**Background**

Forest services and land contractors cut firebreaks through scrub on ground too steep or dangerous for a driver. They need a tracked firebreak mulcher, steered by radio, that two people can bring on a small trailer. About 60 will be built a year.

**Goals**

- Mulch scrub and stems up to 80 mm thick, over at least 1.0 m a pass. Leave stubble under 50 mm on level ground.
- Follow dips 100 mm below the tracks with the cutting head level, and lift the head with a 60 kg felled stem lying on it.
- Scrape a strip 1.2 m wide to bare soil, down to 100 mm below the tracks.
- Travel at 7 km/h. Work on slopes of 35 degrees up and down, and 25 across.
- Run two hours at full load without a stop for energy, in dust and air at 40 °C.
- Obey an operator 150 m away. Stop by itself when the radio link fails, and by a button on the machine.
- Let one person take the head off in 20 minutes without a crane.

**Constraints**

- With the head down it must fit a trailer deck of 3.6 x 1.6 m, stand under 1.4 m high and weigh under 1,800 kg ready to work.
- Stumps 140 mm high must pass under the belly.
- It crosses asphalt roads and mustn't scar them.
- Its power source mustn't throw sparks into dry growth.
- Controls and lamps are 12 V, so that the service truck's battery can feed them.
- The maker is a plate and welding shop for farm machinery. It has no dies or moulds, and its deburring tumbler takes pieces up to 300 mm; longer edges are finished by hand.

# The design

**What the slope and the stem ask**

1. **Size for 1,600 kg.** My budget is 1,360 kg dry. The pieces add up to about 1,540 kg, an estimate still to be weighed, and fluids bring it to 1,600. A slope of 35 degrees asks 1,600 x 9.81 x sin 35 = 9.0 kN, plus about 1.3 kN of rolling drag.

2. **Lift the head at full reach.** Head, hitch and coupler are taken as 420 kg at the rotor's axis, 1.43 m ahead of the lift pivot. With the stem at 1.68 m and the arms' own weight, that makes about 7.1 kN m.

**Power that can follow a moving head**

3. **Diesel, not battery.** Two hours at 35 kW need 70 kWh, or about 470 kg of battery at 150 Wh/kg. Engine and fuel weigh 165 kg. The battery would take the machine to about 1,900 kg, over the limit.

4. **Hydraulic drive.** The head lifts through 45 degrees, pitches through 40 and rolls 6 each way. A shaft or belt from the engine would have to cross all three pivots; hoses arch over the right arm instead. The 35.3 kW engine drives a tandem travel pump, a head pump and a gear pump in one line. Rotor and tracks can't both have full power, so the controller slows travel first.

**Tracks under a nose-heavy machine**

5. **Rubber tracks, 250 wide.** Steel grousers would scar asphalt. Each sprocket sits directly on a 322 cc wheel motor with a spring-applied brake. Torque is 322 cc x 250 bar / 2π x 0.9 = 1,150 N m. At a radius of 0.16 m both tracks pull 14.4 kN, against the 10.3 needed.

6. **The idler reaches the ground.** If the front roller were the tipping edge, the rotor would overhang it by about 1,190 mm. With the idler down, the overhang is 885. The idler therefore carries weight as well as track tension, and runs on roller bearings in a guided yoke. Its spring is set to 287 N/mm x 52 mm = 14.9 kN, twice one track's rated pull, and gives 60 mm of recoil.

7. **Two cross tubes carry the track frames.** They are 100 x 60 x 4 box. With the whole machine on one track and one tube, 15.7 kN x 0.24 m on 23 cm³ gives about 165 MPa in S355. The hull between them is a folded 6 mm tub.

**A rotor that cuts with its own momentum**

8. **Eighteen teeth on a 170 mm tube.** They sweep a 340 mm circle at 2,200 rpm, or 39 m/s. The motor's 104 N m gives only 610 N at the tips. The rotor, about 95 kg at a mean radius of 0.1 m, stores some 25 kJ for the first blow. Crescent plates leave each tooth 14 mm proud, which limits its bite. A counter-knife stands 5 mm from the tooth circle. Teeth are hardened 42CrMo4, each on one M16 screw.

9. **Motor inboard, with a toothed belt.** A motor on the rotor's end would reach about 850 mm from the centreline, against 714 for the cover, and would meet standing stems first. V-belts for 24 kW with a shock factor of 1.4 need five bands, 80 mm wide; there are 61 mm between cap screws and cover. A 37 mm 14M belt fits on pulleys of 50. It pulls 104 / 0.0847 = 1.2 kN and can't slip, so in a jam the 280 bar relief limits the motor's torque to 112 N m; the inertia of motor and pulleys adds to that. It must have carbon cords; the belt's maker must confirm its rating.

10. **Skids set the cut.** Their soles lie 33 mm below the teeth. The front flap opens 85 degrees for standing growth, and 37 chains close the back.

**Holding, tilting and pushing**

11. **Two 63 mm lift cylinders.** At the top of travel their lever is shortest, 91 mm. At 145 bar they give 2 x 45 kN x 0.091 m = 8.2 kN m, above the 7.1 needed. Two 40 mm pitch cylinders give 3.5 kN m against about 3.0. Burst valves sit in the ports of all four. In float, an accumulator and springs take part of the head's weight.

12. **The head rolls on an 80 mm stub.** A skid corner that strikes at full pull puts 14.4 kN x 0.714 m = 10.3 kN m on it, or 205 MPa. A box behind the hitch plate leads this into the two hooks.

13. **A push bar leans stems forward.** It is 60 x 60 x 5 box over a 1.3 m span. The rated pull, about as much as grip allows, on one stem in its middle gives 4.7 kN m / 16.8 cm³ = 280 MPa, against a yield of 355. The pitch cylinders can't hold that pull: 0.71 m above their pivot it makes 10.2 kN m, less about 2.5 from the head's weight, against 2 x 20.1 kN x 0.14 m = 5.6 at 160 bar. Their counterbalance valves must be set so that the head tips back unharmed, and stems pushed at under 2.5 km/h, because faster tipping shuts the burst valves and locks the head.

14. **The rear blade is 1,360 mm wide.** Its cylinders can press the edge down with 2 x 31 kN x 0.221 / 0.66 = 21 kN, more than the machine weighs. Weight, not pressure, limits the scraping force.

**Air, fire and lost signals**

15. **A reversible fan behind a slotted screen** can blow dust off again. The screen lifts off by hand. The silencer has a spark arrester and a heat shield.

16. **Two stop relays in series feed every valve and pump coil and the fuel solenoid.** The button, a lost link or the processor drops them. The pumps centre, the brakes close and the fuel is cut.

17. **The battery's strap hangs clear of the tray.** If its feet met the tray just as it touched a battery of full height, it would clamp none, and a lower one would hammer under it on rough ground until a lead came off and sparked or the case cracked and spilt acid. So the feet stop 8 mm above the tray, and two bolts draw the strap onto any battery from 190 down to 183 mm high, which takes in the lowest of this case size. Tightened to 1.5 N m, each bolt pulls about 0.94 kN, and both together nearly 13 times the battery's weight. The strap is 3 mm S355: 0.94 kN x 15.2 mm on 60 mm³ gives about 240 MPa where foot meets leg. Much harder tightening would bend the feet.

**Making 60 a year**

- Plates and covers: laser-cut and folded, so no dies are needed. Large plates have a 0.3 mm edge break, and meshes 0.2, brushed by hand, except the counter-knife, whose edges must shear; small ones are tumbled.
- Arms, beams and cage: sawn box tube, bent for the hoop, with sleeves where bolts would crush it.
- Pivot bosses and lugs: finished in line after welding, because welding moves them.
- Pivot and cylinder pins: turned 42CrMo4, induction-hardened, ground and greased; the arms' bosses have bronze bushes.
- Rotor ends: welded in with stock, then faced and bored on one axis so that the rotor runs true.
- Idlers: sand-cast ductile iron, which joins rim, web and hub and needs only a pattern; the hub is cast solid and bored.
- Skid soles, liners, counter-knife and sprocket rings: 450 HB wear steel.
- Bought: engine, pumps, motors, cylinders, valves, tracks, cooler, bearings, belt and radio.

**Order of assembly and service**

1. Weld, machine and paint the frames.
2. Pin the blade to the hull.
3. Fit rollers, motor and sprocket to each track frame; hang it on two dowels and bolt it from its open side; fit the idler, outer plate and track.
4. Fit the valve block, then lower engine and pumps in as one unit.
5. Add cooler, tanks, controls, hoses and looms.
6. Pin on the arms and coupler and join their hoses; bolt on cage and cowl and join their leads; then fit hood and canopy.
7. Build the head aside, hook it on, lock it with two pins and join five quick couplers.

Five outside screws free the hood. A jack screw tensions the belt. Grease pipes lead from the rotor bearings out of the side chambers.

**Check against the brief**

- Cut 1.0 m: met, 1,165 mm. The tracks span 1,430, so their outer edges run over uncut growth and passes must overlap.
- Stems of 80 mm: to be tested.
- Stubble under 50 mm: the teeth pass 33 mm above level ground; thin stalks in the 5 mm gaps between their paths are to be tested.
- Dips of 100 mm: met, 118 mm with the head level.
- Lifting the head with a 60 kg stem: met on estimated masses, with 8.2 against 7.1 kN m at the lift pivot and 3.5 against 3.0 at the pitch pins.
- Scraping: width and depth met, 1,360 mm and 117 mm; reaching bare soil is to be tested.
- 7 km/h: met, 14 x 72 mm x 132 rpm = 8 km/h with the rotor idle.
- Slopes: the pull suffices; grip, stability and engine lubrication are to be tested. Before that, the tipping angle downhill with the head raised has to be worked out from weighed masses.
- Two hours: met, 27.5 L at about 10.5 L/h gives 2.6 h.
- Dust and 40 °C: to be tested.
- Radio at 150 m: the receiver is rated for 200 m; to be tested in scrub, with both stops.
- Head off in 20 minutes: to be tested.
- Trailer: met, about 3.25 x 1.44 m and 1.20 m high.
- Under 1,800 kg: met by estimate at 1,600, though the dry mass is 13% over my budget.
- Belly clearance of 140 mm: met, 160 mm with head and blade raised.
- Asphalt: with head and blade raised, only rubber touches it; marks from turning are to be tested.
- Sparks: arrester fitted; to be tested.
- 12 V: met; battery, coils, controls and lamp bar are all 12 V.
- 60 a year without dies or moulds: the shop needs neither, and a foundry casts the idlers in sand; the shop's hours for 60 are still to be added up.

Weak spots still open: the track springs reach 720 MPa at full recoil, against 830 allowed, and may take a set; their maker must confirm their life. The float springs hang slack with the head raised; rough travel must show that their hooks stay in. A stem that presses the open flap's lip with 2.5 kN uses 12 of its cylinder's 12.9 kN. That load is assumed, and the tracks can push with 14.4, so the flap needs a valve setting that lets it yield, and a cylinder with stroke to spare at 85 degrees, where this one is at its end.

design.py (build123d, millimetres) builds the pieces and their assembly, and ends with product, the parts list, where each made piece names the folder of its shop programs. Its other words: bodies: what moves as one, the first standing still; joins: how the copies of a body hold; joints: a tree, each at 0 in the pose drawn; stops: copies that meet at the end of a range; loops: pins that close a linkage; couples: gears, screws, belts and cables; springs: their two ends; cables: drawn only; order: each copy with the way it comes from, and how far; show: about six seconds of the product at work; digs: goes into the ground; yearly: how many are made in a year; spec: the ratings, loads, sizes and flows of such a product; drives: what moves each axis; tools: tool points with their payload. Part 1 of 6:

FILE: design.py
"""Radio-controlled tracked firebreak mulcher. x runs rearward, y to the machine's right, z up; x = 0 is at the idlers."""
from contextlib import contextmanager
from functools import cache
from math import acos, asin, atan2, cos, degrees, dist, pi, radians, sin, tan

from build123d import *


def polar(r, angle, centre=(0, 0)):
    return centre[0] + r * cos(radians(angle)), centre[1] + r * sin(radians(angle))


def bolt_circle(d, count, first=0):
    return [polar(d / 2, first + 360 * k / count) for k in range(count)]


def grid(us, vs):
    return [(u, v) for u in us for v in vs]


def spread(pitch, count, middle=0):
    return [middle + pitch * (k - (count - 1) / 2) for k in range(count)]


def heading(a, b):
    return degrees(atan2(b[1] - a[1], b[0] - a[0]))


# ---- Materials and finishes
S355, S235, DC01, C45, CRMO = "structural steel S355", "mild steel S235", "steel DC01", "steel C45", "alloy steel 42CrMo4"
WEAR, BRONZE = "wear steel 450 HB", "phosphor bronze"
ORANGE, BLACK, GREY, SILVER, RED, ZINC = "#f4691c paint", "#232326 paint", "#414147 paint", "#b9bcc0 paint", "#c8242c paint", "zinc steel"
edge_break, mesh_break = 0.3, 0.2  # of the cut edges, on plates too large for the tumbler and on the meshes

# ---- Directions and sketch planes
UP, DOWN, FRONT, REAR, LEFT, RIGHT = (0, 0, 1), (0, 0, -1), (-1, 0, 0), (1, 0, 0), (0, -1, 0), (0, 1, 0)
SIDE, END = Plane.XZ, Plane.YZ
SIDES = (-1, 1)

# ---- Fasteners, by thread size
CLEAR = {3: 3.4, 5: 5.5, 6: 6.6, 8: 9, 10: 11, 12: 13.5, 16: 17.5, 24: 26}
PITCH = {3: 0.5, 4: 0.7, 5: 0.8, 6: 1, 8: 1.25, 10: 1.5, 12: 1.75, 16: 2, 24: 3}
HEX_HEAD = {5: (8, 3.5), 6: (10, 4), 8: (13, 5.3), 10: (16, 6.4), 12: (18, 7.5), 16: (24, 10), 24: (36, 15)}  # across flats, height
NUT_HEIGHT = {8: (6.8, 9.2), 10: (8.4, 11.4), 12: (10.8, 14.4), 16: (14.8, 19.6), 24: (21.5, 21.5)}  # hexagon, over the insert
WELD_NUT = {5: (5, 15.5, 1.3), 8: (10, 22.5, 2), 10: (13, 26.5, 2.5)}  # ISO 21670: height, the flange and its thickness
CRUSH = {8: 15, 10: 18, 16: 25}  # the hole for the sleeve where a bolt passes a box tube
WASHER = {8: (8.4, 16, 1.6), 10: (10.5, 20, 2), 12: (13, 24, 2.5), 16: (17, 30, 3)}
rivet_d, rivet_hole_d, rivet_grip, rivet_head_d, rivet_head_h = 4, 4.2, 3, 7, 2.4

# ---- Pin joints: an eye or boss between two lugs, and a pin that a keeper holds by its groove and its flat
lug_t = 10
pivot_d, pivot_gap, pivot_reach = 30, 62, 74
eye_d, eye_gap, eye_reach = 25, 50, 60
pin_play, pin_groove_d, pin_flat, pin_head, keeper_t, keeper_reach = 0.06, 20, 7, 6, 5, 38
boss_d, boss_length, bush_d, bush_length = 50, 60, 36, 25
bush_press = 0.08  # a bush is this much over its seat, and its bore closes by about as much
tab_size, tab_t, tab_hole = 30, 8, 16
lid_t, rib_t, ear_t, bracket_t, beam_wall = 3, 6, 8, 15, 3  # gauges of small parts
weld_play, nipple_h = 0.3, 12  # of a tube in the hole that it is welded into; of hose nipples and sockets
port_thread, port_boss = (14, 1.5), 8  # of the cylinders' ports

# ---- Hull
hull_t, hull_r = 6, 14
hull_half, hull_floor, hull_top, hull_flange = 350, 170, 600, 68
hull_front, hull_rear, hull_tail, shelf_z, shelf_end = 600, 1440, 1645, 446, 1740
bulkhead_x = hull_front - hull_t
nose_floor, nose_chine, nose_top = 160, 305, 500
nose_keel_half, nose_half, nose_flange_half = 145, 205, 256
nose_keel_x, nose_x, brow = -105, -160, (-116, 615)
cross_xs, cross_z, cross_w, cross_h, cross_wall, cross_half = (670, 990), 235, 100, 60, 4, 460
flange_t, flange_bolts, dowel_d, dowel_length = 15, grid((-72, 72), (-24, 24)), 12, 28
hatch_xs, hatch_w, hatch_l, hatch_t, hatch_bolts = (830, 1220), 260, 140, 4, grid((-90, 90), (-115, 115))
deck_bolt_y, tray_bolt_xs, oil_bolt_xs, fuel_bolt_xs, fuel_bolt_y = 237, (-110, 200), (270, 560), (745, 865), 303
bearer_z, bearer_t, bearer_ys, mount_xs, mount_y, mount_bolt = cross_z + cross_h / 2, 8, (205, hull_half - hull_t), (880, 1300), 262, 48
valve_bolts, filter_at, filter_bolt, bulkhead_rib_y = grid((-77, 157), (-100, 100)), (1386, 558), 22, 272
bulkhead_gap = (nose_half - 15, 280, 40)  # the corner of its opening
nose_hose_hole, motor_hose_hole, blade_hose_hole, head_hose_hole = (365, 438), (1170, 408), (745, 495), (312, 515)
nose_hose_slot, motor_hose_slot, blade_hose_slot, head_hose_slot, trim_t, trim_lip = (204, 64), (140, 70), (90, 56), (136, 50), 2, 5
nose_drains, drain_d = grid((210, 390, 560), (-100, 100)), 20
post_y, hoop_x, post_x, foot_bolt = 325, 655, 1225, 38
clip_bolts = [*grid([825], (475, 505)), *grid([935], (430, 460)), (955, 530), (775, 430)]  # for the hose clips inside the hull
strut_bolt, cage_bolts = (855, 545), grid([x + u * foot_bolt for x in (hoop_x, post_x) for u in SIDES], (-fuel_bolt_y, fuel_bolt_y))
filter_bolts = [(filter_at[0] + u * filter_bolt, filter_at[1]) for u in SIDES]

# ---- Rear blade, in its own frame from the pivot
blade_pivot, blade_y, blade_pose, blade_range = (cross_xs[1] + 20, bearer_z + pivot_reach), 395, -5, [-6, 30]  # its edge goes 117 below the tracks
blade_arm_length, arm_w, arm_h, arm_wall, arm_past = 510, 50, 80, 4, 36
blade_half, blade_beam_half, blade_beam_w, spade_t = 680, 620, 60, 6
spade_line = [(blade_arm_length + 8, -arm_h / 2 - spade_t), (blade_arm_length + 78, -arm_h / 2 - spade_t), (blade_arm_length + 140, -102)]
blade_ear_pin, blade_base_pin, blade_rib_ys = (635, 172), (1075, 570), spread(150, 9)

# ---- Track units; y is measured from a track's middle
track_y, track_w, track_links, track_cord, track_carcass, track_t = 590, 250, 50, 10, 22, 45
horn_ys, horn_h, window_w, window_l = (18, 33), 22, 30, 42
idler_at, idler_r, sprocket_at, sprocket_r, sprocket_teeth = (-25, 180), 135, (1275, 308), 150, 14
roller_r, roller_pitch = 60, 218
roller_spots = [(280 + roller_pitch * k, track_t + roller_r) for k in range(5)] + [(890, 388)]
frame_half, frame_t, frame_top, frame_bottom, tower_x, tower_top = 94, 6, 281, 115, 1105, 405
cover_bolt_spots, lashing_spots = grid((230, 470, 710, 890), [225]), [((150, 190), 45), ((1035, 205), 135)]
pad_t, plate_lug_t, yoke_rail_w, web_xs = 15, 12, 12, (655, 1040)
tower_wall_x, tower_lid_x = tower_x - 16, 960
motor_rib_z, motor_rib_depth, motor_rib_ends = 178, 82, (1315, 1355)  # the lower rib's end, and the lid's
yoke_rail_xs, upper_rail_x, yoke_guide_w, yoke_guide_bolt_xs = (-70, 205), -55, 22, (-20, 110)
yoke_guide_y = frame_half - yoke_guide_w / 2
axle_collar_d = 30
axle_d, bearing_d, bearing_w, spacer_d, spacer_length, seal_w = 25, 52, 15, 32, 22, 7  # bearings 6205 and NJ 205
roller_shoulder, idler_shoulder = frame_half - spacer_length - bearing_w, 46
wheel_bore, big_washer_d, big_washer_t = 44, 46, 4
yoke_t, yoke_half, yoke_zs, yoke_back, yoke_back_t, recoil = 10, frame_half - 1, (150, 262), 136, 20, 60
axle_head_d, axle_thread, axle_key, axle_key_depth = 35, (24, 1.5), 17, 12  # the idler's axle
ram_d, ram_out, seat_t, tail_length = 40, 30, 12, 75  # the grease ram can draw the idler back 30, and push it out 25 more
# 287 N a mm: 14.9 kN as fitted, against twice the rated pull, 14.4 kN; the peak's 18.8 kN take 14 of the recoil
spring_z, spring_d, spring_wire, spring_coils, spring_length, spring_free, anchor_t = 214, 116, 22, 10, 340, 392, 12
spring_x = yoke_back + ram_out + seat_t
anchor_x = spring_x + spring_length
adjuster_x, adjuster_bolts = anchor_x + anchor_t + 55, ((-38, -50), (38, 50))  # the ram's fill valve, and its cover
wheel_flange_z, wheel_bolts, motor_bolts, motor_pilot = 180, bolt_circle(140, 5, 90), bolt_circle(220, 6, 20), 190
sprocket_t, drum_d, drum_wall, sprocket_disc_t = 20, 190, 8, 12

# ---- Power unit, from the face of the flywheel housing on the crank's axis
crank_at, mount_h = (816, 0, 400), 38
bell_d, bell_pilot, bell_bolts = 356, 314.3, bolt_circle(333.4, 8, 22.5)  # SAE 5
adapter_t, pump_pilot, pump_bolts, gear_pilot, gear_bolts = 12, 101.6, [(-73, 0), (73, 0)], 82.55, [(-53.2, 0), (53.2, 0)]  # SAE B and SAE A
pilot_lengths, pump_recess, register_h = {pump_pilot: 9.7, gear_pilot: 6.4}, 11, 3  # SAE J744; the adapter's register in the SAE 5 housing
adapter_d, adapter_register, adapter_seat = bell_d + 8, bell_pilot - 0.06, pump_pilot + 0.05
travel_pump_length, head_pump_length, pump_flange_t = 300, 200, 14
foot_z, foot_t = bearer_z + bearer_t + mount_h - crank_at[2], 12
manifold_y, manifold_bolts, can_z = 180, grid((220, 380), [305]), 505
governor_at, governor_bolts, governor_foot_t, pickup_x, pickup_angle = (320, 205, 150), grid((-48, 48), [0]), 6, 62, 55

# ---- Tanks, cooler and dust screen
tank_t, tank_r, deck_t = 3, 4, 4
oil_xs, oil_half, oil_top, oil_filler = (238, 590), 192, 802, (520, 0)
fuel_xs, fuel_half, fuel_top, fuel_filler = (708, 880), 288, 914, (795, 0)
oil_returns, oil_drain_at, fuel_returns = [(520, 160), (295, 165), (440, 165)], (280, -150), [(850, 225)]  # the oil's come from the filter, the pumps' cases and the fan's case
suction_at, sump_at, sump_d, sump_bore, sump_h = (385, -158), (748, 0), 70, 54, 52
oil_sender_at, fuel_sender_at, neck_hole_d, spigot_hole_d = (470, -120), (835, 150), 50.4, 22.4
tank_lid_at, tank_lid_d, tank_lid_bore, tank_lid_bolts, lid_ring_t, gasket_t = (345, 0), 166, 116, bolt_circle(140, 6), 8, 2
cooler_xs, cooler_half, cooler_zs, fan_z, fan_d = (1540, 1640), 231, (460, 930), 695, 400
cooler_foot_xs, cooler_foot_y, cooler_bolts, fan_bolts = (1560, 1620), 272, grid([1570], (520, 700, 880)), grid((-205, 205), (-205, 205))
screen_half, screen_t, screen_x = 240, 2, 1650
screen_line = [(screen_x, 935), (screen_x, 985), (1850, 990), (1905, 925), (1738, shelf_z + 2)]
latch_zs, latch_reach, latch_t, mesh_t = (570, 790), 22, 2, 1
screen_stud, handle_half, top_window = (1622, 900), 60, (150, 400)

# ---- Electrics under the hood
tray_xs = (-140, 232)
battery_x, battery_size, strap_bolt_y, strap_t, strap_gap = 138, (175, 242, 190), 138, 3, 8  # case L2; the strap's feet stop short of the tray by the gap, so that it presses on lower batteries too
box_at, box_size, box_t, box_feet = (-45, 0), (124, 208, 58), 4, grid((-46, 46), (-114, 114))
board_size, board_t, board_holes, standoff_h = (100, 160), 1.6, grid((-44, 44), (-74, 0, 74)), 10
supply_plug_at, sender_plug_at = (-30, -74), (-45, 8.5)  # between the two pegs of the board's supply plug; the first pin of the senders'
gland_spots, lid_bolts = grid((-20, 20), [36]), grid((-54, 54), (-96, 96))
fuse_box_at, horn_at, foot_reach = (125, -200), (125, 200), 42

# ---- Lift arms, in their own frame from the pivot
lift_pivot, lift_base_pin, arm_y, arm_length = (520, 320), (bulkhead_x - eye_reach, 200), 305, 820
lift_pose, lift_range, pitch_pose, pitch_range = 20, [-32, 13], 10, [-25, 15]  # the skids meet level ground at -23.6, and can sink 205 more
lift_rod_pin, pitch_base_pin, arm_tie_x = (-380, -80), (-90, 88), -745
float_y, float_anchor, float_reach, float_stud, chain_wire, float_pitch = 398, (486, 420), 337, (-620, 0), 7, 35
hook_spring_d, float_spring_d, hook_hole_d = 45, 50, 12
float_angle, float_sag, chain_sleeve_d, sleeve_foot = 177, 7, 22, arm_y - arm_w / 2 + arm_wall
guard_zs, guard_span, guard_h, guard_half, guard_t = (220, 446), (160, 560), 64, 30, 2.5  # along the pitch cylinder, and off its axis
float_spring_coil = (9, 27, 335)  # wire, coils, free length
left_roll_coil, right_roll_coil = (7, 26, 292), (7, 26, 258)  # the right one pulls 580 N more, and so carries the motor's side

# ---- Coupler and hitch, in the head's frame from the rotor's axis
pitch_pin, pitch_rod_pin = (610, 65), (610, 215)
bar_x, bar_zs, bar_d, bar_wall, bar_half = 522, (-15, 200), 50, 5, 350
hook_y, hook_t, hook_play, lock_pin = 150, 15, 2, (516, 88)
hitch_x, hitch_t, roll_z, roll_d, roll_range, roll_bush_d, roll_boss_d = 442, 20, 110, 80, 6, 90, 108
roll_collar_d, roll_fillet, roll_tail_d, hitch_box_h, hitch_box_depth = 98, 3, 60, 120, 33
roll_stop_z, hitch_hole_d, roll_spring_ends = 60, 14, [(215, 232), (455, 30)]

# ---- Cage and canopy
post_w, post_wall, foot_plate_t, hoop_top, hoop_r = 50, 3, 8, 1150, 170
rail_w, rail_wall, rail_xs, brace_run = 40, 2.5, (450, 1480), 175
post_foot = hull_top + foot_plate_t
roof_t, roof_xs, roof_half, roof_drop, roof_bolt_xs = 2, (418, 1505), 392, 38, (500, 940, 1330)
roof_top, roof_vent_d = hoop_top + rail_w + roof_t, 72
side_rail_z, side_rail_t = 795, 5
side_rail_bolts = [(hoop_x, side_rail_z), (post_x, side_rail_z), (post_x, side_rail_z - 130)]
post_bolt_zs, ear_angle = (860, 930), 32
lamp_half, lamp_x, lamp_z = 148, hoop_x - 8, 1076

# ---- Cowl and hood
cowl_t, cowl_zs, cowl_bolt_zs = 3, (700, 905), (745, 865)
cowl_x = hoop_x - post_w / 2 - cowl_t
hood_t, hood_r, hood_half, hood_hem, hood_shoulder = 2, 8, 265, (552, 595), 800
hood_crown, hood_brow = (180, cowl_zs[1]), (205, 745)  # half width and height, at the cowl and at the nose
hood_tab_z, panel_spot, receiver_spot, isolator_spot = 745, (277, 862), (95, 850), (-120, 850)

# ---- Head, in its own frame from the rotor's axis, level
wall_y, wall_t, cover_y, cover_t, rim_t, sole_z = 615, 10, 711, 3, 4, -203
wall_out = wall_y + wall_t
ledge_line = [(450, 15), (446, 190, 40), (372, 280, 32), (35, 280), (-308, 4)]
rim_line = [(-160, 117.9), (-160, -112, 78), (140, -112), (262, -47), (394, -47, 32), (448, 12)]
cover_tabs = [(ledge_line, 0, 0.7), (ledge_line, 2, 0.25), (ledge_line, 2, 0.86), (ledge_line, 3, 0.28), (rim_line, 0, 0.45), (rim_line, 1, 0.86), (rim_line, 3, 0.35), (ledge_line, 0, 0.15)]
vent_w, low_vents, high_vents = 8, [(-67, 164 - 14.5 * k, 53 - 26 * k) for k in range(4)], [(189 - 20.5 * k, 348, 210 - 20 * k) for k in range(3)]
skid_line, skid_t = [(-286, -42), (-208, sole_z, 110), (290, sole_z, 70), (378, -96)], 8
skid_bolts, skid_rib_xs = [(-225, -15), *grid([-200], (-62, -92)), (-110, -158), (-10, -158), (190, -140), *grid([288], (-92, -122))], (-60, 40, 140, 235)
toe_rib_run, heel_rib_run = 84, 42  # up the skid's slopes from the sole
flap_pin = (-116, 258)
shell_t, shell_line = 5, [polar(18.5, -47, flap_pin), (-72, 195), (80, 195), (195, 80), (195, -20), (318, -84), (442, -84)]  # its lip ends 1.4 from the flap's tube
liner_t, liner_w, liner_bolts, knife_z, knife_t, knife_bolt_ys = 6, 120, grid((-30, 30), (-220, 0, 220)), 30, 15, spread(220, 6)
head_beam_at, head_beam_w, tower_y, tower_xs, tower_z, tower_t = (370, -44), 80, 200, (300, 398), 250, 8
chain_rod_at, chain_rod_d, chain_ys, curtain_wire, curtain_pitch = (428, -78.8), 10, spread(33, 37), 5, 24
guard_top, guard_bolts = 300, grid((225, 320), (-tower_y + tab_hole, tower_y - tab_hole))
guard_hole_d, tower_hole_d = 62, 70
guard_window_ys, guard_window_w, guard_window_runs = (-120, 120), 110, (24, 56)  # across its knee: forward, and down its tail
flap_coupler_spots, flap_coupler_thread, flap_coupler_stud = [(228, 165), (266, 132)], 16, 20

# ---- Rotor and its drive
drum_od, drum_t, drum_half, tip_r, tooth_count, tooth_pitch, tooth_step = 170, 6, 608, 170, 18, 65, 60
tooth_shifts = [-64, -2, *[0] * (tooth_count - 4), 2, 64]  # the end teeth stand off the helix and cancel its couple
crescent_t, holder_w, holder_l, tooth_w, tooth_t, tooth_seat, tooth_bolt_r = 8, 40, 45, 60, 25, 98, 120
bridge_r, bridge_angle = 136, 162
end_disc_y, end_disc_t, stub_bolts, guard_disc_d, guard_disc_t = 540, 20, bolt_circle(94, 6), 300, 5
stub_seat_d, stub_seat_h, stub_seat_stock = 122, 2, 2
housing_d, housing_flange_d, housing_bolts, cap_bolts = 125, 185, bolt_circle(160, 6, 30), bolt_circle(108, 4, 45)
grease_angle, grease_lean, grease_y, grease_pipe_length = 129, 7, 7, 108  # a pipe leads from each housing's rim out through the ledge
race_y, race_bore, race_d, race_w, raceway_r = 592, 50, 90, 23, 40  # bearing 22210
race_float, end_bolts = 2, bolt_circle(26, 2)  # the idle bearing may slide so far each way
belt_pitch, belt_length, belt_w, belt_back, belt_cord = 14, 1190, 37, 4.2, 1.4  # toothed belt 14M; its back and its cords lie so far over the pulleys' tips
pulley_y, pulley_w, pulley_teeth = 655, 50, 38
pulley_d = pulley_teeth * belt_pitch / pi - 2 * belt_cord
groove_depth, groove_root_r, groove_flank, groove_tip_r = 6.2, 4.75, 9, 1.6  # ISO 13050 H14M
pulley_flange_d, pulley_flange_t, pulley_flare = 184, 5, 1.2
hub_w, hub_recess_d = 40, 62
pulley_hole_d, pulley_holes = 32, bolt_circle(104, 6, 30)
rotor_hub, motor_hub, stub_washer_t = (40, 12.04, 23.3), (25, 8.04, 15.8), 6  # bore, and the keyway's width and reach
key_z, key_length, key_w, key_floor = pulley_y + hub_w / 2 - end_disc_y - 1, 32, 12, 15  # key DIN 6885 12 x 8
motor_slot_at, motor_nose_d, slide_plate_t, nut_plate_t = (300, 130), 70, 10, 12
slack_off, take_up, jack_gap, jack_length = 32, 15, 45, 70  # the motor's travel in its slots, and the jack screw that moves it
motor_face = wall_y - slide_plate_t
belt_angle, belt_span = heading((0, 0), motor_slot_at), (belt_length - pulley_teeth * belt_pitch) / 2
motor_at = polar(belt_span, belt_angle)
motor_bolt_spots, motor_bolt_slots = ([polar(73, belt_angle + 90 * s, at) for s in SIDES] for at in (motor_at, motor_slot_at))  # SAE B
wrap_ring_bolts = [polar(176, a) for a in (20, 65, 110, 155, 195)]

# ---- Flap
flap_half, flap_t, flap_open, flap_tube_d, flap_pin_d = 611, 4, 85, 33.7, 20
flap_knee, flap_eye, flap_pin_hole, flap_tube_wall = (-240, 218), 16, 16.25, 3.2
flap_lean = heading(flap_knee, flap_pin) + degrees(asin((flap_tube_d / 2 + flap_t) / dist(flap_knee, flap_pin)))  # it lies on its tube
flap_line = [polar(145, flap_lean, flap_knee), flap_knee, (-325, 156), (-353, 96), (-339, 66)]
flap_lever, flap_base_pin, flap_gap, flap_plate_bolts = polar(58, 120, flap_pin), (232, 222), 34, [polar(34, a) for a in (-15, 165)]
flap_stop_d, flap_stop_h = 26, 16

# ---- Push frame
leg_w, leg_wall, front_pin, leg_lean, leg_length, leg_past = 50, 3, (-15, 330), 28, 500, 26
push_bar_w, push_bar_wall = 60, 5  # 16.8 cm3: a stem in the middle at the full pull, 4.7 kN m, gives 280 MPa
rear_pins, top_pin, horn_t = [(222 + 40 * k, 326) for k in range(3)], (-83, 775), 8
leg_y = wall_out + leg_w / 2
tine_ys, tine_length, tine_shank, tine_d, tine_tip_d, tine_mitre = spread(222, 5), 118, 30, 32, 8, leg_lean + 8


# ======================================================================== Sketch and feature helpers
def outline(corners, mode=Mode.ADD):
    """A polygon in the current sketch; a corner (u, v, r) is rounded."""
    clockwise = sum(a[0] * b[1] - a[1] * b[0] for a, b in zip(corners, corners[1:] + corners[:1])) < 0
    corners = corners[::-1] if clockwise else corners
    points, ends = [Vector(*c[:2]) for c in corners], []
    for k, corner in enumerate(corners):
        p = points[k]
        a, b = (points[k - 1] - p).normalized(), (points[(k + 1) % len(points)] - p).normalized()
        r, half = (corner[2] if len(corner) > 2 else 0), acos(max(-1, min(1, a.dot(b)))) / 2
        ends.append((p + a * (r / tan(half)), p + (a + b).normalized() * (r / sin(half) - r), p + b * (r / tan(half))) if r else (p,))
    edges = [Edge.make_three_point_arc(*end) for end in ends if len(end) == 3]
    edges += [Edge.make_line(a[-1], b[0]) for a, b in zip(ends, ends[1:] + ends[:1]) if (a[-1] - b[0]).length > 1e-6]
    add(Face(Wire(edges)), mode=mode)


def mirrored(half):
    """The corners of a symmetric outline, from its half at positive u."""
    return half + [(-c[0], *c[1:]) for c in reversed(half)]


def beside(line, gap):
    """The open line that runs gap to the left of this one."""
    ways = [heading(a, b) for a, b in zip(line, line[1:])]
    turns = [0] + [(b - a + 180) % 360 - 180 for a, b in zip(ways, ways[1:])] + [0]
    return [(*polar(gap / cos(radians(turn / 2)), way + turn / 2 + 90, p), turn) for p, way, turn in zip(line, ways[:1] + ways, turns)]


def bent_strip(line, t, r):
    """The section of a bent sheet: one face follows the line, the metal lies to its left; r is the inside radius, unless a corner has its own."""
    far = beside(line, t)
    radii = [(p[2] if len(p) > 2 else r) for p in line]
    near = [(*p[:2], (inside + t * (q[2] > 0)) * bool(q[2])) for p, q, inside in zip(line, far, radii)]
    outline(near + [(*q[:2], (inside + t * (q[2] < 0)) * bool(q[2])) for q, inside in zip(far, radii)][::-1])


def holes(spots, d):
    with Locations(*spots):
        Circle(d / 2, mode=Mode.SUBTRACT)


def slots(spots, length, width, angle=0):
    with Locations(*spots):
        SlotOverall(length, width, rotation=angle, mode=Mode.SUBTRACT)


def windows(spots, width, height, r=0):
    with Locations(*spots):
        RectangleRounded(width, height, r, mode=Mode.SUBTRACT) if r else Rectangle(width, height, mode=Mode.SUBTRACT)


def box_section(w, h, wall):
    RectangleRounded(w, h, 2 * wall)
    RectangleRounded(w - 2 * wall, h - 2 * wall, wall, mode=Mode.SUBTRACT)


def lathe_section(steps):
    """Half of a round piece's section from (diameter, z) corners; a third number chamfers that corner."""
    points, corners = [Vector(s[0] / 2, s[1]) for s in steps], []
    for k, step in enumerate(steps):
        near = (points[k - 1], points[(k + 1) % len(points)])
        corners += [points[k] + (q - points[k]).normalized() * step[2] for q in near] if len(step) > 2 else [points[k]]
    with BuildSketch(Plane.XZ) as section:
        outline([(c.X, c.Y) for c in corners])
    return section.sketch


def towards(point, way, across=None):
    """The place whose z axis leaves this point along way."""
    return Location(Plane(point, x_dir=across or (RIGHT if abs(Vector(way).normalized().X) > 0.99 else Vector(RIGHT).cross(Vector(way)) if abs(way[1]) < 0.99 else REAR), z_dir=way))


def back(way):
    return tuple(-v for v in way)


def on_side(spots, y):
    return [(u, y, v) for u, v in spots]


def on_end(spots, x):
    return [(x, u, v) for u, v in spots]


def on_top(spots, z):
    return [(u, v, z) for u, v in spots]


def turned(spot, y, angle):
    """A side-view piece at this spot, with its x axis raised by angle."""
    return Pos(spot[0], y, spot[1]) * Rot(0, -angle, 0)


def rod(start, way, d, length, mode=Mode.ADD):
    add(Solid.make_cylinder(d / 2, length, Plane(towards(start, way))), mode=mode)


def bores(starts, way, d, depth):
    add([Solid.make_cylinder(d / 2, depth, Plane(towards(start, way))) for start in starts], mode=Mode.SUBTRACT)


def block(xs, ys, zs, r=0, mode=Mode.ADD):
    solid = Solid.make_box(*(abs(b - a) for a, b in (xs, ys, zs)), Plane((min(xs), min(ys), min(zs))))
    add(solid.chamfer(r, None, solid.edges()) if r else solid, mode=mode)


def fittings(ports):
    """The hose nipples, studs and sockets of a bought unit; each is (point, way, the size of its hose or lead)."""
    add([Solid.make_cylinder(d / 2 + 2, nipple_h + 6, Plane(towards(tuple(Vector(point) - Vector(way) * 6), way))) for point, way, d in ports.values()])


def tapped(d, starts, way, depth, pitch=None):
    """Tapped holes of a bought unit."""
    return [{"male": False, "d": d, "pitch": pitch or PITCH[d], "from": list(p), "to": list(Vector(p) + Vector(way) * depth)} for p in starts]


def male(d, pitch, length):
    """The threaded stud of a bought fitting, from its shoulder down."""
    return [{"male": True, "d": d, "pitch": pitch, "from": [0, 0, 0], "to": [0, 0, -length]}]


def tap_all(threads):
    for thread in threads:
        run = Vector(thread["to"]) - Vector(thread["from"])
        rod(thread["from"], tuple(run.normalized()), thread["d"], run.length, Mode.SUBTRACT)


def folded(facets, outward, t, r):
    """A sheet folded from flat facets in space. They are its face on the outward side of the first; each is bent off an earlier one along the edge that they share."""
    loops = [[Vector(p) for p in facet] for facet in facets]
    sides = lambda loop: zip(loop, loop[1:] + loop[:1])
    normal = Face(Wire.make_polygon(loops[0])).normal_at()
    normals, bends = [normal if normal.dot(Vector(outward)) > 0 else -normal], []
    for child, loop in enumerate(loops[1:], 1):
        parent, a, axis = next((k, a, (b - a).normalized()) for k in range(child) for a, b in sides(loops[k]) for c, d in sides(loop) if all((b - a).normalized().cross(p - a).length < 1e-4 for p in (c, d)))
        onward, back = (max((p - a - axis * (p - a).dot(axis) for p in loops[k]), key=abs).normalized() for k in (child, parent))
        angle, convex = acos(-onward.dot(back)), onward.dot(normals[parent]) < 0
        normals.append(normals[parent] * cos(angle) - back * sin(angle) * (1 if convex else -1))
        bends.append((parent, child, a, axis, back, onward, (r + t * convex) * tan(angle / 2), convex))
    for parent, child, a, axis, back, onward, setback, convex in bends:
        for k, way in ((parent, back), (child, onward)):
            kept = []
            for p, q in sides(loops[k]):
                u, v = (p - a).dot(way) - setback, (q - a).dot(way) - setback
                kept += [p] * (u >= 0) + ([p + (q - p) * (u / (u - v))] if u * v < 0 else [])
            loops[k] = kept
    solids = [Solid.extrude(Face(Wire.make_polygon(loop)), -n * t) for loop, n in zip(loops, normals)]
    for parent, child, a, axis, back, onward, setback, convex in bends:
        spans = [[(p - a).dot(axis) for p in loops[k] if abs((p - a).dot(way) - setback) < 1e-4] for k, way in ((parent, back), (child, onward))]
        low, high = max(map(min, spans)), min(map(max, spans))
        n, m, face_r = normals[parent], normals[child], r + t if convex else -r
        centre = a + axis * low + back * setback - n * face_r
        arcs = [[centre + way * radius for way in (n, (n + m).normalized(), m)] for radius in (face_r, face_r - t)]
        rim = [Edge.make_three_point_arc(*arc) for arc in arcs] + [Edge.make_line(arcs[0][k], arcs[1][k]) for k in (0, 2)]
        solids.append(Solid.extrude(Face(Wire(rim)), axis * (high - low)))
    return solids[0].fuse(*solids[1:], tol=1e-5).clean()


def cut_edges(sheet, t, over=0, rounds=()):
    """Where outline and openings meet the two faces of a sheet: the edges over this length, and of its round holes those with these diameters."""
    owners = {}
    for face in sheet.faces():
        for edge in face.edges():
            wanted = round(2 * edge.radius, 2) in rounds if edge.is_closed else edge.length > over
            if wanted and abs(edge.length - t) > 0.001:
                owners.setdefault(edge, []).append(face.normal_at(edge @ 0.5))
    return [edge for edge, normals in owners.items() if abs(normals[0].dot(normals[-1])) < 0.01]


def break_edges(edges, size):
    """A size of 0 leaves them square, as the laser cuts them."""
    if size:
        chamfer(edges, size)


def tangents(wheels):
    """For wheels (centre, radius) in clockwise order: the direction of the outward normal on the run that leaves each."""
    return [heading(a, b) + degrees(acos((r - s) / dist(a, b))) for (a, r), (b, s) in zip(wheels, wheels[1:] + wheels[:1])]


def loop_over(wheels, out, mode=Mode.ADD):
    """The area inside a band that lies out from the wheels."""
    leave, edges = tangents(wheels), []
    for k, (centre, r) in enumerate(wheels):
        wrap, (ahead, s) = (leave[k - 1] - leave[k]) % 360, wheels[(k + 1) % len(wheels)]
        edges.append(Edge.make_three_point_arc(*(polar(r + out, leave[k] + wrap * f, centre) for f in (1, 0.5, 0))))
        edges.append(Edge.make_line(polar(r + out, leave[k], centre), polar(s + out, leave[k], ahead)))
    face = Face(Wire(edges))
    add(face if face.normal_at().Z > 0 else -face, mode=mode)


def stations(wheels, out, count, shift=0):
    """Even steps along that band, from where it meets the first wheel: the point on the band's inside, and its outward direction."""
    leave, legs, found = tangents(wheels), [], []
    for k, (centre, r) in enumerate(wheels):
        wrap, (ahead, s) = (leave[k - 1] - leave[k]) % 360, wheels[(k + 1) % len(wheels)]
        legs.append((radians(wrap) * (r + out), centre, r, leave[k - 1], wrap))
        legs.append((dist(polar(r, leave[k], centre), polar(s, leave[k], ahead)), centre, r, leave[k], 0))
    for k in range(count):
        run = sum(leg[0] for leg in legs) * ((k + shift) % count) / count
        for length, centre, r, angle, wrap in legs:
            if run <= length:
                angle -= wrap * run / length
                found.append((polar(0 if wrap else run, angle - 90, polar(r, angle, centre)), angle))
                break
            run -= length
    return found


# ======================================================================== The parts list
pieces, makers, standards = {}, {}, {}


def listed(name, entry):
    def register(make):
        pieces[name], makers[name] = entry, cache(make)
        return makers[name]
    return register


def made(name, material, finish, **more):
    return listed(name, {"folder": name.lower().replace(" ", "_").replace("-", "_"), "material": material, "finish": finish, **more})


def bought(name, sold_as, finish, grams, material="steel", **more):
    return listed(name, {"bought": sold_as, "finish": finish, "material": material, "grams": grams, **more})


def standard(name, sold_as, make, *sizes, **more):
    pieces[name], makers[name], standards[name] = {"bought": sold_as, **more}, make, sizes
    return name


def hex_bolt(d, length):
    return standard(f"Bolt M{d}x{length}", f"ISO4017 M{d}x{length}", make_hex_bolt, d, length)


def cap_screw(d, length):
    return standard(f"Cap screw M{d}x{length}", f"ISO4762 M{d}x{length}", make_cap_screw, d, length)


def pan_screw(d, length):
    return standard(f"Pan screw M{d}x{length}", f"ISO7045 M{d}x{length}", make_pan_screw, d, length)


def nut(d):
    return standard(f"Nut M{d}", f"ISO7040 M{d}" if d < 24 else f"ISO4032 M{d}", make_nut, d)


def weld_nut(d):
    return standard(f"Weld nut M{d}", f"flanged hexagon weld nut ISO 21670 M{d}", make_weld_nut, d, finish="steel", material="steel", grams={5: 3, 8: 12, 10: 21}[d], threads=tapped(d, [(0, 0, 0)], UP, WELD_NUT[d][0]))


def washer(d):
    return standard(f"Washer M{d}", f"ISO7089 M{d}", make_washer, d)


# ======================================================================== Fasteners
@cache
def make_hex_bolt(d, length):
    flats, height = HEX_HEAD[d]
    with BuildPart() as part:
        with BuildSketch():
            RegularPolygon(flats / 2, 6, major_radius=False)
        extrude(amount=height)
        rod((0, 0, 0), DOWN, d, length)
    return part.part


@cache
def make_cap_screw(d, length):
    with BuildPart() as part:
        rod((0, 0, 0), UP, {5: 8.5, 8: 13, 10: 16, 12: 18, 16: 24}[d], d)
        rod((0, 0, 0), DOWN, d, length)
        with BuildSketch(Plane.XY.offset(d)):
            RegularPolygon({5: 4, 8: 6, 10: 8, 12: 10, 16: 14}[d] / 2, 6, major_radius=False)
        extrude(amount=-0.55 * d, mode=Mode.SUBTRACT)
    return part.part


@cache
def make_pan_screw(d, length):
    head, height = {3: (5.6, 2.4), 5: (9.5, 3.7)}[d]
    with BuildPart() as part:
        revolve(lathe_section([(0, -length), (d, -length), (d, 0), (head, 0), (head, height, height / 2), (0, height)]), Axis.Z)
        block((-d / 2, d / 2), (-d / 10, d / 10), (height / 2, height), mode=Mode.SUBTRACT)
        block((-d / 10, d / 10), (-d / 2, d / 2), (height / 2, height), mode=Mode.SUBTRACT)
    return part.part


@cache
def make_nut(d):
    flats, (hexagon, height) = HEX_HEAD[d][0], NUT_HEIGHT[d]
    with BuildPart() as part:
        with BuildSketch():
            RegularPolygon(flats / 2, 6, major_radius=False)
        extrude(amount=hexagon)
        rod((0, 0, 0), UP, flats - 1, height)
        bores([(0, 0, 0)], UP, d, height)
    return part.part


@cache
def make_weld_nut(d):
    height, flange, t = WELD_NUT[d]
    with BuildPart() as part:
        with BuildSketch():
            RegularPolygon(HEX_HEAD[d][0] / 2, 6, major_radius=False)
        extrude(amount=height)
        rod((0, 0, 0), UP, flange, t)
        bores([(0, 0, 0)], UP, d, height)
    return part.part


@cache
def make_washer(d):
    bore, outside, t = WASHER[d]
    with BuildPart() as part:
        revolve(lathe_section([(bore, 0), (outside, 0), (outside, t), (bore, t)]), Axis.Z)
    return part.part


@listed("Rivet", {"bought": f"RIVET {rivet_d}x{rivet_grip}"})
def make_rivet():
    r = (rivet_head_d ** 2 / 4 + rivet_head_h ** 2) / (2 * rivet_head_h)
    with BuildPart() as part:
        with Locations((0, 0, rivet_head_h - r), (0, 0, r - rivet_head_h - rivet_grip)):
            Sphere(r)
        bores([(0, 0, 0)], DOWN, 3 * r, rivet_grip)
        rod((0, 0, 0), DOWN, rivet_d, rivet_grip)
    return part.part


def ring(bore, outside, width):
    with BuildPart() as part:
        revolve(lathe_section([(bore, 0), (outside, 0), (outside, width), (bore, width)]), Axis.Z)
    return part.part


def lip_seal(bore, outside, width):
    with BuildPart() as part:
        revolve(lathe_section([(bore, 0), (bore + 3, 0), (bore + 3, width - 2), (outside - 4, width - 2), (outside - 4, 0), (outside, 0), (outside, width), (bore + 1, width), (bore, 2)]), Axis.Z)
    return part.part


@bought("Grease nipple", "grease nipple DIN 71412 A M6", ZINC, 4, threads=male(6, 1, 5))
def make_grease_nipple():
    with BuildPart() as part:
        revolve(lathe_section([(0, -5), (6, -5), (6, 0), (4.5, 0), (4.5, 7), (6.5, 9), (4.5, 11), (0, 11)]), Axis.Z)
        with BuildSketch():
            RegularPolygon(3.5, 6, major_radius=False)
        extrude(amount=3.5)
    return part.part


@bought("Angle nipple", "grease nipple DIN 71412 C M6, 90 degrees", ZINC, 8, threads=male(6, 1, 5))
def make_angle_nipple():
    with BuildPart() as part:
        rod((0, 0, 0), DOWN, 6, 5)
        block((-4.5, 4.5), (-4.5, 4.5), (0, 13))
        rod((0, 0, 8.5), REAR, 4.5, 12)
        rod((10, 0, 8.5), REAR, 6.5, 4)
    return part.part


# ======================================================================== Pin joints and tabs
pin_groove = keeper_t + 0.4
pin_top = pin_groove + pin_head


def kept_pin(d, gap, greased=True):
    """z = 0 is the outer face of the lug that carries the keeper; the keeper lies on the groove's flat, so that the pin can't turn in its lugs."""
    d, end, middle = d - pin_play, -gap - 2 * lug_t - 2, -lug_t - gap / 2
    with BuildPart() as part:
        revolve(lathe_section([(0, end), (d, end, 1.5), (d, 0), (pin_groove_d, 0), (pin_groove_d, pin_groove), (d, pin_groove), (d, pin_top, 1), (0, pin_top)]), Axis.Z)
        block((pin_flat, d), (-d, d), (0, pin_groove), mode=Mode.SUBTRACT)
        if greased:
            bores([(0, 0, pin_top)], DOWN, 5, pin_top - middle + 4)
            bores([(0, 0, pin_top)], DOWN, 6, 8)
            bores([(0, 0, middle)], REAR, 3, d)
    return part.part


@made("Pivot pin", CRMO, ZINC)
def make_pivot_pin():
    return kept_pin(pivot_d, pivot_gap)


@made("Cylinder pin", CRMO, ZINC)
def make_cylinder_pin():
    return kept_pin(eye_d, eye_gap)


@made("Pin keeper", S355, ZINC)
def make_pin_keeper():
    slot = pin_groove_d + 0.6
    with BuildPart() as part:
        with BuildSketch():
            outline([(-8, -20, 3), (14, -20, 10), (keeper_reach + 13, -12, 8), (keeper_reach + 13, 12, 8), (14, 20, 10), (-8, 20, 3)])
            windows([(pin_flat + 0.3 - slot, 0)], 2 * slot, slot, 2)
            holes([(keeper_reach, 0)], CLEAR[8])
        extrude(amount=keeper_t)
    return part.part


def lug(d, nose, reach, foot):
    """The pin is at the origin, the welded foot at x = reach."""
    with BuildPart() as part:
        with BuildSketch(SIDE):
            Circle(nose)
            outline([(0, -nose), (reach, -foot / 2), (reach, foot / 2), (0, nose)])
            holes([(0, 0)], d)
            holes([(keeper_reach, 0)], 8)
        extrude(amount=lug_t / 2, both=True)
    return part.part


@made("Pivot lug", S355, BLACK)
def make_pivot_lug():
    return lug(pivot_d, 38, pivot_reach, 76)


@made("Cylinder lug", S355, BLACK)
def make_cylinder_lug():
    return lug(eye_d, 28, eye_reach, 56)


@made("Pivot boss", S355, BLACK)
def make_pivot_boss():  # both arms' bosses are bored in line after welding
    end = boss_length / 2
    with BuildPart() as part:
        revolve(lathe_section([(bush_d, -end, 1), (boss_d - 0.4, -end, 0.5), (boss_d - 0.4, end, 0.5), (bush_d, end, 1)]), Axis.Z)
    return part.part


def plain_bush(bore, outside, length):
    with BuildPart() as part:
        revolve(lathe_section([(bore + bush_press, 0, 0.5), (outside + bush_press, 0, 0.8), (outside + bush_press, length, 0.5), (bore + bush_press, length, 0.5)]), Axis.Z)
    return part.part


@made("Pivot bush", BRONZE, "bronze")
def make_pivot_bush():
    return plain_bush(pivot_d, bush_d, bush_length)


def tab(reach):
    """Welded on by its edge at x = 0, and tapped M8."""
    with BuildPart() as part:
        with BuildSketch():
            outline([(0, -tab_size / 2), (reach, -tab_size / 2, 10), (reach, tab_size / 2, 10), (0, tab_size / 2)])
            holes([(tab_hole, 0)], 8)
        extrude(amount=-tab_t)
    return part.part


@made("Screw tab", S355, ORANGE)
def make_screw_tab():
    return tab(tab_size)


@made("Jack tab", S355, ORANGE)
def make_jack_tab():  # takes the belt's jack screw, behind the motor's pulley
    return tab(pulley_y - wall_out - 4)


def port_threads(seats):
    return [thread for point, way in seats for thread in tapped(port_thread[0], [point], back(way), 11, port_thread[1])]


def cylinder_barrel(bore, rod_d, length, seats):
    """From the base eye along z; the eye lies along y. Each of the seats is a port's face, and the way it looks: one behind the piston's travel, one beyond it."""
    outside = bore + 10
    with BuildPart() as part:
        revolve(lathe_section([(0, 44), (outside, 44, 5), (outside, length - 22), (outside + 3, length - 22), (outside + 3, length, 3), (0, length)]), Axis.Z)
        block((-14, 14), (-20, 20), (0, 46))
        rod((0, 0.5 - eye_gap / 2, 0), RIGHT, 44, eye_gap - 1)
        for point, way in seats:
            rod(point, back(way), 24, 2 * port_boss)
        bores([(0, -eye_gap, 0)], RIGHT, eye_d, 2 * eye_gap)
        bores([(0, 0, length)], DOWN, rod_d + 0.1, length - 52)
        tap_all(port_threads(seats))
    return part.part


def banjo(height, reach):
    """A swivel body on a hollow screw; its hose leaves along x."""
    with BuildPart() as part:
        rod((0, 0, 0), DOWN, port_thread[0], 10)
        block((-11, reach), (-11, 11), (0, height), 2)
        with BuildSketch(Plane.XY.offset(height)):
            RegularPolygon(9.5, 6, major_radius=False)
        extrude(amount=5)
        fittings(banjo_ports(height, reach))
    return part.part


def banjo_ports(height, reach):
    return {"hose": ((reach, 0, height / 2), REAR, 12)}


elbow_size, burst_valve_size = (20, 11), (22, 26)


@bought("Port elbow", "banjo elbow M14 x 1.5 with bonded seals", ZINC, 80, threads=male(*port_thread, 10))
def make_port_elbow():
    return banjo(*elbow_size)


@bought("Burst valve", "hose-burst valve in a banjo body M14 x 1.5, shuts above 12 L a minute", ZINC, 130, threads=male(*port_thread, 10))
def make_burst_valve():
    return banjo(*burst_valve_size)


def cylinder_rod(rod_d, length, pin=eye_d, width=eye_gap - 1):
    """From the rod eye along -z."""
    with BuildPart() as part:
        rod((0, 0, 0), DOWN, rod_d, length)
        rod((0, -width / 2, 0), RIGHT, pin + 19, width)
        bores([(0, -width, 0)], RIGHT, pin, 2 * width)
    return part.part


# ======================================================================== Hull
@made("Main tub", S355, BLACK)
def make_main_tub(edge=edge_break):
    side = lambda s: on_side([(hull_front, hull_floor), (hull_rear, hull_floor), (hull_rear, shelf_z - 60), (hull_tail, shelf_z - hull_t - 4), (hull_tail, shelf_z + 50), (hull_rear + 60, hull_top), (hull_front, hull_top)], s * hull_half)
    flange = lambda s: on_top([(hull_front, s * hull_half), (hull_rear + 50, s * hull_half), (hull_rear + 50, s * (hull_half - hull_flange)), (hull_front, s * (hull_half - hull_flange))], hull_top)
    floor = on_top([(hull_front, -hull_half), (hull_rear, -hull_half), (hull_rear, hull_half), (hull_front, hull_half)], hull_floor)
    with BuildPart() as part:
        add(folded([floor, side(-1), side(1), flange(-1), flange(1)], DOWN, hull_t, hull_r))
        with BuildSketch(SIDE):
            with Locations(*grid(cross_xs, [cross_z])):
                RectangleRounded(cross_w + weld_play, cross_h + weld_play, 2 * cross_wall)
            with Locations(motor_hose_hole):
                SlotOverall(*motor_hose_slot)
            with Locations(blade_hose_hole):
                SlotOverall(*blade_hose_slot)
            with Locations(strut_bolt, *clip_bolts):
                Circle(CLEAR[8] / 2)
        extrude(amount=hull_half, both=True, mode=Mode.SUBTRACT)
        with BuildSketch(Plane.XY.offset(hull_floor)):
            with Locations(*grid(hatch_xs, [0])):
                RectangleRounded(hatch_l, hatch_w, 20)
        extrude(amount=hull_t, mode=Mode.SUBTRACT)
        bores([(x + u, v, hull_floor) for x in hatch_xs for u, v in hatch_bolts], UP, CLEAR[8], hull_t)
        bores(on_top(grid(fuel_bolt_xs, (-fuel_bolt_y, fuel_bolt_y)), hull_top), DOWN, CLEAR[8], hull_t)
        bores(on_top(cage_bolts, hull_top), DOWN, CLEAR[10], hull_t)
        bores(on_side(filter_bolts, hull_half), LEFT, CLEAR[8], hull_t)
        break_edges([e for e in cut_edges(part, hull_t) if round(e.center().X) != hull_front and round(e.center().Z) != hull_top - hull_r - hull_t], edge)  # but for the welded front and the steps behind the flanges
    return part.part


@made("Bulkhead", S355, BLACK)
def make_bulkhead(edge=edge_break):
    with BuildPart() as part:
        with BuildSketch(END):
            outline(mirrored([(hull_half, nose_floor, 10), (hull_half, hull_top, 10), (hood_half + 8, hull_top, 6), (hood_half + 8, hood_hem[0] - 8, 6), (bulkhead_gap[0], hood_hem[0] - 8, 10), bulkhead_gap]))
            slots([head_hose_hole], *head_hose_slot, 90)
        extrude(amount=hull_t)
        break_edges(cut_edges(part, hull_t), edge)
    return part.part


@made("Bulkhead rib", S355, BLACK)
def make_bulkhead_rib():  # leads the lift's thrust into the floor and the cross tube
    floor = hull_floor + hull_t
    with BuildPart() as part:
        with BuildSketch(SIDE):
            outline([(hull_front, floor), (790, floor), (738, bearer_z + 20, 20), (hull_front + 15, 362, 10), (hull_front, 362)])
            windows([(cross_xs[0], cross_z)], cross_w + weld_play, cross_h + weld_play, 2 * cross_wall)
        extrude(amount=ear_t / 2, both=True)
    return part.part

@made("Nose tub", S355, BLACK)
def make_nose_tub(edge=edge_break):
    keel_x, x = nose_keel_x + hull_t + 2, nose_x + hull_t + 2
    floor = on_top([(keel_x, -nose_keel_half), (bulkhead_x, -nose_keel_half), (bulkhead_x, nose_keel_half), (keel_x, nose_keel_half)], nose_floor)
    bilge = lambda s: [(keel_x, s * nose_keel_half, nose_floor), (bulkhead_x, s * nose_keel_half, nose_floor), (bulkhead_x, s * nose_half, nose_chine), (x, s * nose_half, nose_chine)]
    side = lambda s: on_side([(x - 1.9, nose_chine), (bulkhead_x, nose_chine), (bulkhead_x, nose_top - hull_t), (x - 1.9, nose_top - hull_t)], s * nose_half)
    flange = lambda s: on_top([(x + 8, s * nose_half), (bulkhead_x, s * nose_half), (bulkhead_x, s * nose_flange_half), (x + 8, s * nose_flange_half)], nose_top - hull_t)
    with BuildPart() as part:
        add(folded([floor, *(facet(s) for facet in (bilge, side, flange) for s in SIDES)], DOWN, hull_t, hull_r))
        with BuildSketch(SIDE):
            with Locations(nose_hose_hole):
                SlotOverall(*nose_hose_slot)
        extrude(amount=nose_half, both=True, mode=Mode.SUBTRACT)
        bores(on_top(grid(tray_bolt_xs + oil_bolt_xs, (-deck_bolt_y, deck_bolt_y)), nose_top), DOWN, CLEAR[8], hull_t)
        bores(on_top(valve_bolts, nose_floor), UP, 6, hull_t)
        bores(on_top([*nose_drains, (keel_x - 2, 0)], nose_floor), UP, drain_d, hull_t)
        break_edges(cut_edges(part, hull_t, over=10, rounds=[drain_d]), edge)
    return part.part


brow_lean = heading((nose_x, nose_top), brow)
BROW = Plane((brow[0], 0, brow[1]), x_dir=LEFT, z_dir=on_side([polar(1, brow_lean + 90)], 0)[0])  # the leaning top of the nose, seen from the front
brow_bolts = grid((-150, 0, 150), [-13])


@made("Nose plate", S355, BLACK)
def make_nose_plate(edge=edge_break):
    row = lambda x, z, half: [(x, -half, z), (x, half, z)]
    rows = [row(nose_keel_x, nose_floor, nose_keel_half), row(nose_x, nose_chine, nose_half), row(nose_x, nose_top, nose_half), row(*brow, nose_half)]
    with BuildPart() as part:
        add(folded([low + high[::-1] for low, high in zip(rows, rows[1:])], FRONT, hull_t, hull_r))
        bores([tuple(BROW.from_local_coords(p)) for p in brow_bolts], tuple(-BROW.z_dir), 6, hull_t)
        break_edges(cut_edges(part, hull_t, over=2), edge)
    return part.part


@made("Tail plate", S355, BLACK)
def make_tail_plate(edge=edge_break):
    inside = hull_half - hull_t - 0.1
    with BuildPart() as part:
        with BuildSketch(SIDE):
            bent_strip([(shelf_end, shelf_z), (hull_rear - hull_t - 8, shelf_z), (hull_rear - hull_t - 8, hull_floor + hull_t)], hull_t, hull_r)
        extrude(amount=inside, both=True)
        for s in SIDES:
            with BuildSketch(END.offset(hull_rear - 20)):
                outline([(s * inside, hull_floor), (s * inside, hull_floor + hull_t + hull_r), (s * (inside - hull_r - hull_t), hull_floor)])
            extrude(amount=20, mode=Mode.SUBTRACT)
            with BuildSketch(Plane.XY.offset(shelf_z)):
                outline([(hull_tail, s * inside), (shelf_end, s * inside), (shelf_end, s * screen_half)])
            extrude(amount=-hull_t, mode=Mode.SUBTRACT)
        bores(on_top(grid(cooler_foot_xs, (-cooler_foot_y, cooler_foot_y)), shelf_z), DOWN, CLEAR[8], hull_t)
        break_edges(cut_edges(part, hull_t), edge)
    return part.part


def box_tube(w, h, wall, start, end, plane=Plane.XY):
    with BuildPart() as part:
        with BuildSketch(plane.offset(start)):
            box_section(w, h, wall)
        extrude(amount=end - start)
    return part.part


@made("Cross tube", S355, BLACK)
def make_cross_tube():
    return box_tube(cross_w, cross_h, cross_wall, -cross_half, cross_half, SIDE)


@made("Track flange", S355, BLACK)
def make_track_flange():
    with BuildPart() as part:
        with BuildSketch(SIDE):
            RectangleRounded(176, 80, 12)
            holes(flange_bolts, 12)
            holes([(0, 0)], dowel_d - 0.02)
        extrude(amount=flange_t / 2, both=True)
    return part.part


@listed("Flange dowel", {"bought": f"ISO2338 {dowel_d}x{dowel_length}"})
def make_flange_dowel():  # the track unit hangs on two while it is bolted
    with BuildPart() as part:
        revolve(lathe_section([(0, 0), (dowel_d, 0, 1), (dowel_d, dowel_length, 1), (0, dowel_length)]), Axis.Z)
    return part.part


@made("Engine bearer", S355, BLACK)
def make_engine_bearer(edge=edge_break):
    with BuildPart() as part:
        with BuildSketch():
            (front, rear), (inner, wall), waist = mount_xs, bearer_ys, bearer_ys[1] - 40
            outline([(front - 72, inner, 10), (front + 150, inner, 10), (front + 190, waist, 20), (rear - 110, waist, 20), (rear - 70, inner, 10), (rear + 72, inner, 10), (rear + 120, wall), (front - 72, wall)])
            holes([(x + s * mount_bolt, mount_y) for x in mount_xs for s in SIDES], 8)
        extrude(amount=bearer_t / 2, both=True)
        break_edges(cut_edges(part, bearer_t), edge)
    return part.part


@made("Cylinder bracket", S355, BLACK)
def make_cylinder_bracket():
    with BuildPart() as part:
        with BuildSketch(END):
            outline([(0, -130), (15, -130), (88, -36, 8), (88, 36, 8), (15, 36), (0, 8)])
        extrude(amount=-bracket_t)
    return part.part


@made("Bracket gusset", S355, BLACK)
def make_bracket_gusset():  # backs the bracket in line with its cylinder
    with BuildPart() as part:
        with BuildSketch():
            outline([(0, 0), (0, 86), (-10, 86), (-104, 8), (-104, 0)])
        extrude(amount=ear_t / 2, both=True)
    return part.part


def spring_nose(hole, way, half):
    """The corners of a narrow ear round the hole for a spring's hook, clockwise."""
    return [(*polar(side * half, way + 90, polar(run, way, hole)), r) for run, side, r in ((-16, 1, 0), (15, 1, half - 1), (15, -1, half - 1), (-16, -1, 0))]


@made("Spring bracket", S355, BLACK)
def make_spring_bracket():
    z = float_anchor[1]
    with BuildPart() as part:
        with BuildSketch(SIDE):
            outline([(cross_xs[0] - 40, bearer_z), (cross_xs[0] + 40, bearer_z), (cross_xs[0] + 10, z + 16, 30), *spring_nose(float_anchor, float_angle, 14)[::-1], (cross_xs[0] - 55, z - 30, 30)])
            holes([float_anchor], hook_hole_d)
        extrude(amount=ear_t / 2, both=True)
    return part.part


@made("Belly hatch", S355, BLACK)
def make_belly_hatch(edge=edge_break):
    with BuildPart() as part:
        with BuildSketch():
            RectangleRounded(hatch_l + 66, hatch_w + 40, 20)
            holes(hatch_bolts, CLEAR[8])
            holes([(0, 0)], 12)  # drain
        extrude(amount=-hatch_t)
        break_edges(cut_edges(part, hatch_t), edge)
    return part.part


def slot_grommet(length, width):
    """Grips the edge of a slot in the hull's plate."""
    with BuildPart() as part:
        with BuildSketch():
            SlotOverall(length + 2 * trim_lip, width + 2 * trim_lip)
            slots([(0, 0)], length - 2 * trim_t, width - 2 * trim_t)
        extrude(amount=hull_t / 2 + trim_t, both=True)
        with BuildSketch():
            Rectangle(2 * length, 2 * length)
            slots([(0, 0)], length, width)
        extrude(amount=hull_t / 2, both=True, mode=Mode.SUBTRACT)
    return part.part


TRIM = "edge grommet strip for 6 mm plate"


@bought("Nose grommet", TRIM + ", 480 long", "black rubber", 30, "rubber EPDM")
def make_nose_grommet():
    return slot_grommet(*nose_hose_slot)


@bought("Motor hose grommet", TRIM + ", 360 long", "black rubber", 23, "rubber EPDM")
def make_motor_hose_grommet():
    return slot_grommet(*motor_hose_slot)


@bought("Blade hose grommet", TRIM + ", 245 long", "black rubber", 15, "rubber EPDM")
def make_blade_hose_grommet():
    return slot_grommet(*blade_hose_slot)


@bought("Head hose grommet", TRIM + ", 330 long", "black rubber", 21, "rubber EPDM")
def make_head_hose_grommet():
    return slot_grommet(*head_hose_slot)


@bought("Bulkhead trim", "clip-on edge trim with a steel core for 6 mm plate, 760 long", "black rubber", 47, "rubber EPDM")
def make_bulkhead_trim():
    (y, z, r), top = bulkhead_gap, nose_top - 12

    def band(out, t):
        bent_strip([(-y - out, top), (-y - out, z - out), (y + out, z - out), (y + out, top)], t, r + out - t)

    with BuildPart() as part:
        with BuildSketch(END):
            band(trim_lip, trim_lip + trim_t)
        extrude(amount=hull_t / 2 + trim_t, both=True)
        with BuildSketch(END):
            band(trim_lip + 1, trim_lip + 1)
        extrude(amount=hull_t / 2, both=True, mode=Mode.SUBTRACT)
    return part.part


def tube_plug(w, h, wall):
    """z = 0 is the tube's end. Its ribs stand 0.5 proud, and are drawn pressed flat"""
    with BuildPart() as part:
        with BuildSketch():
            RectangleRounded(w, h, 2 * wall)
        extrude(amount=2)
        with BuildSketch():
            RectangleRounded(w - 2 * wall, h - 2 * wall, wall)
            windows([(0, 0)], w - 2 * wall - 5, h - 2 * wall - 5, 1)
        extrude(amount=-10)
    return part.part


@bought("Arm plug", "ribbed plug for box tube 80 x 50", "black plastic", 18, "LDPE")
def make_arm_plug():
    return tube_plug(arm_w, arm_h, arm_wall)


@bought("Beam plug", "ribbed plug for box tube 80 x 60", "black plastic", 20, "LDPE")
def make_beam_plug():
    return tube_plug(blade_beam_w, arm_h, beam_wall)
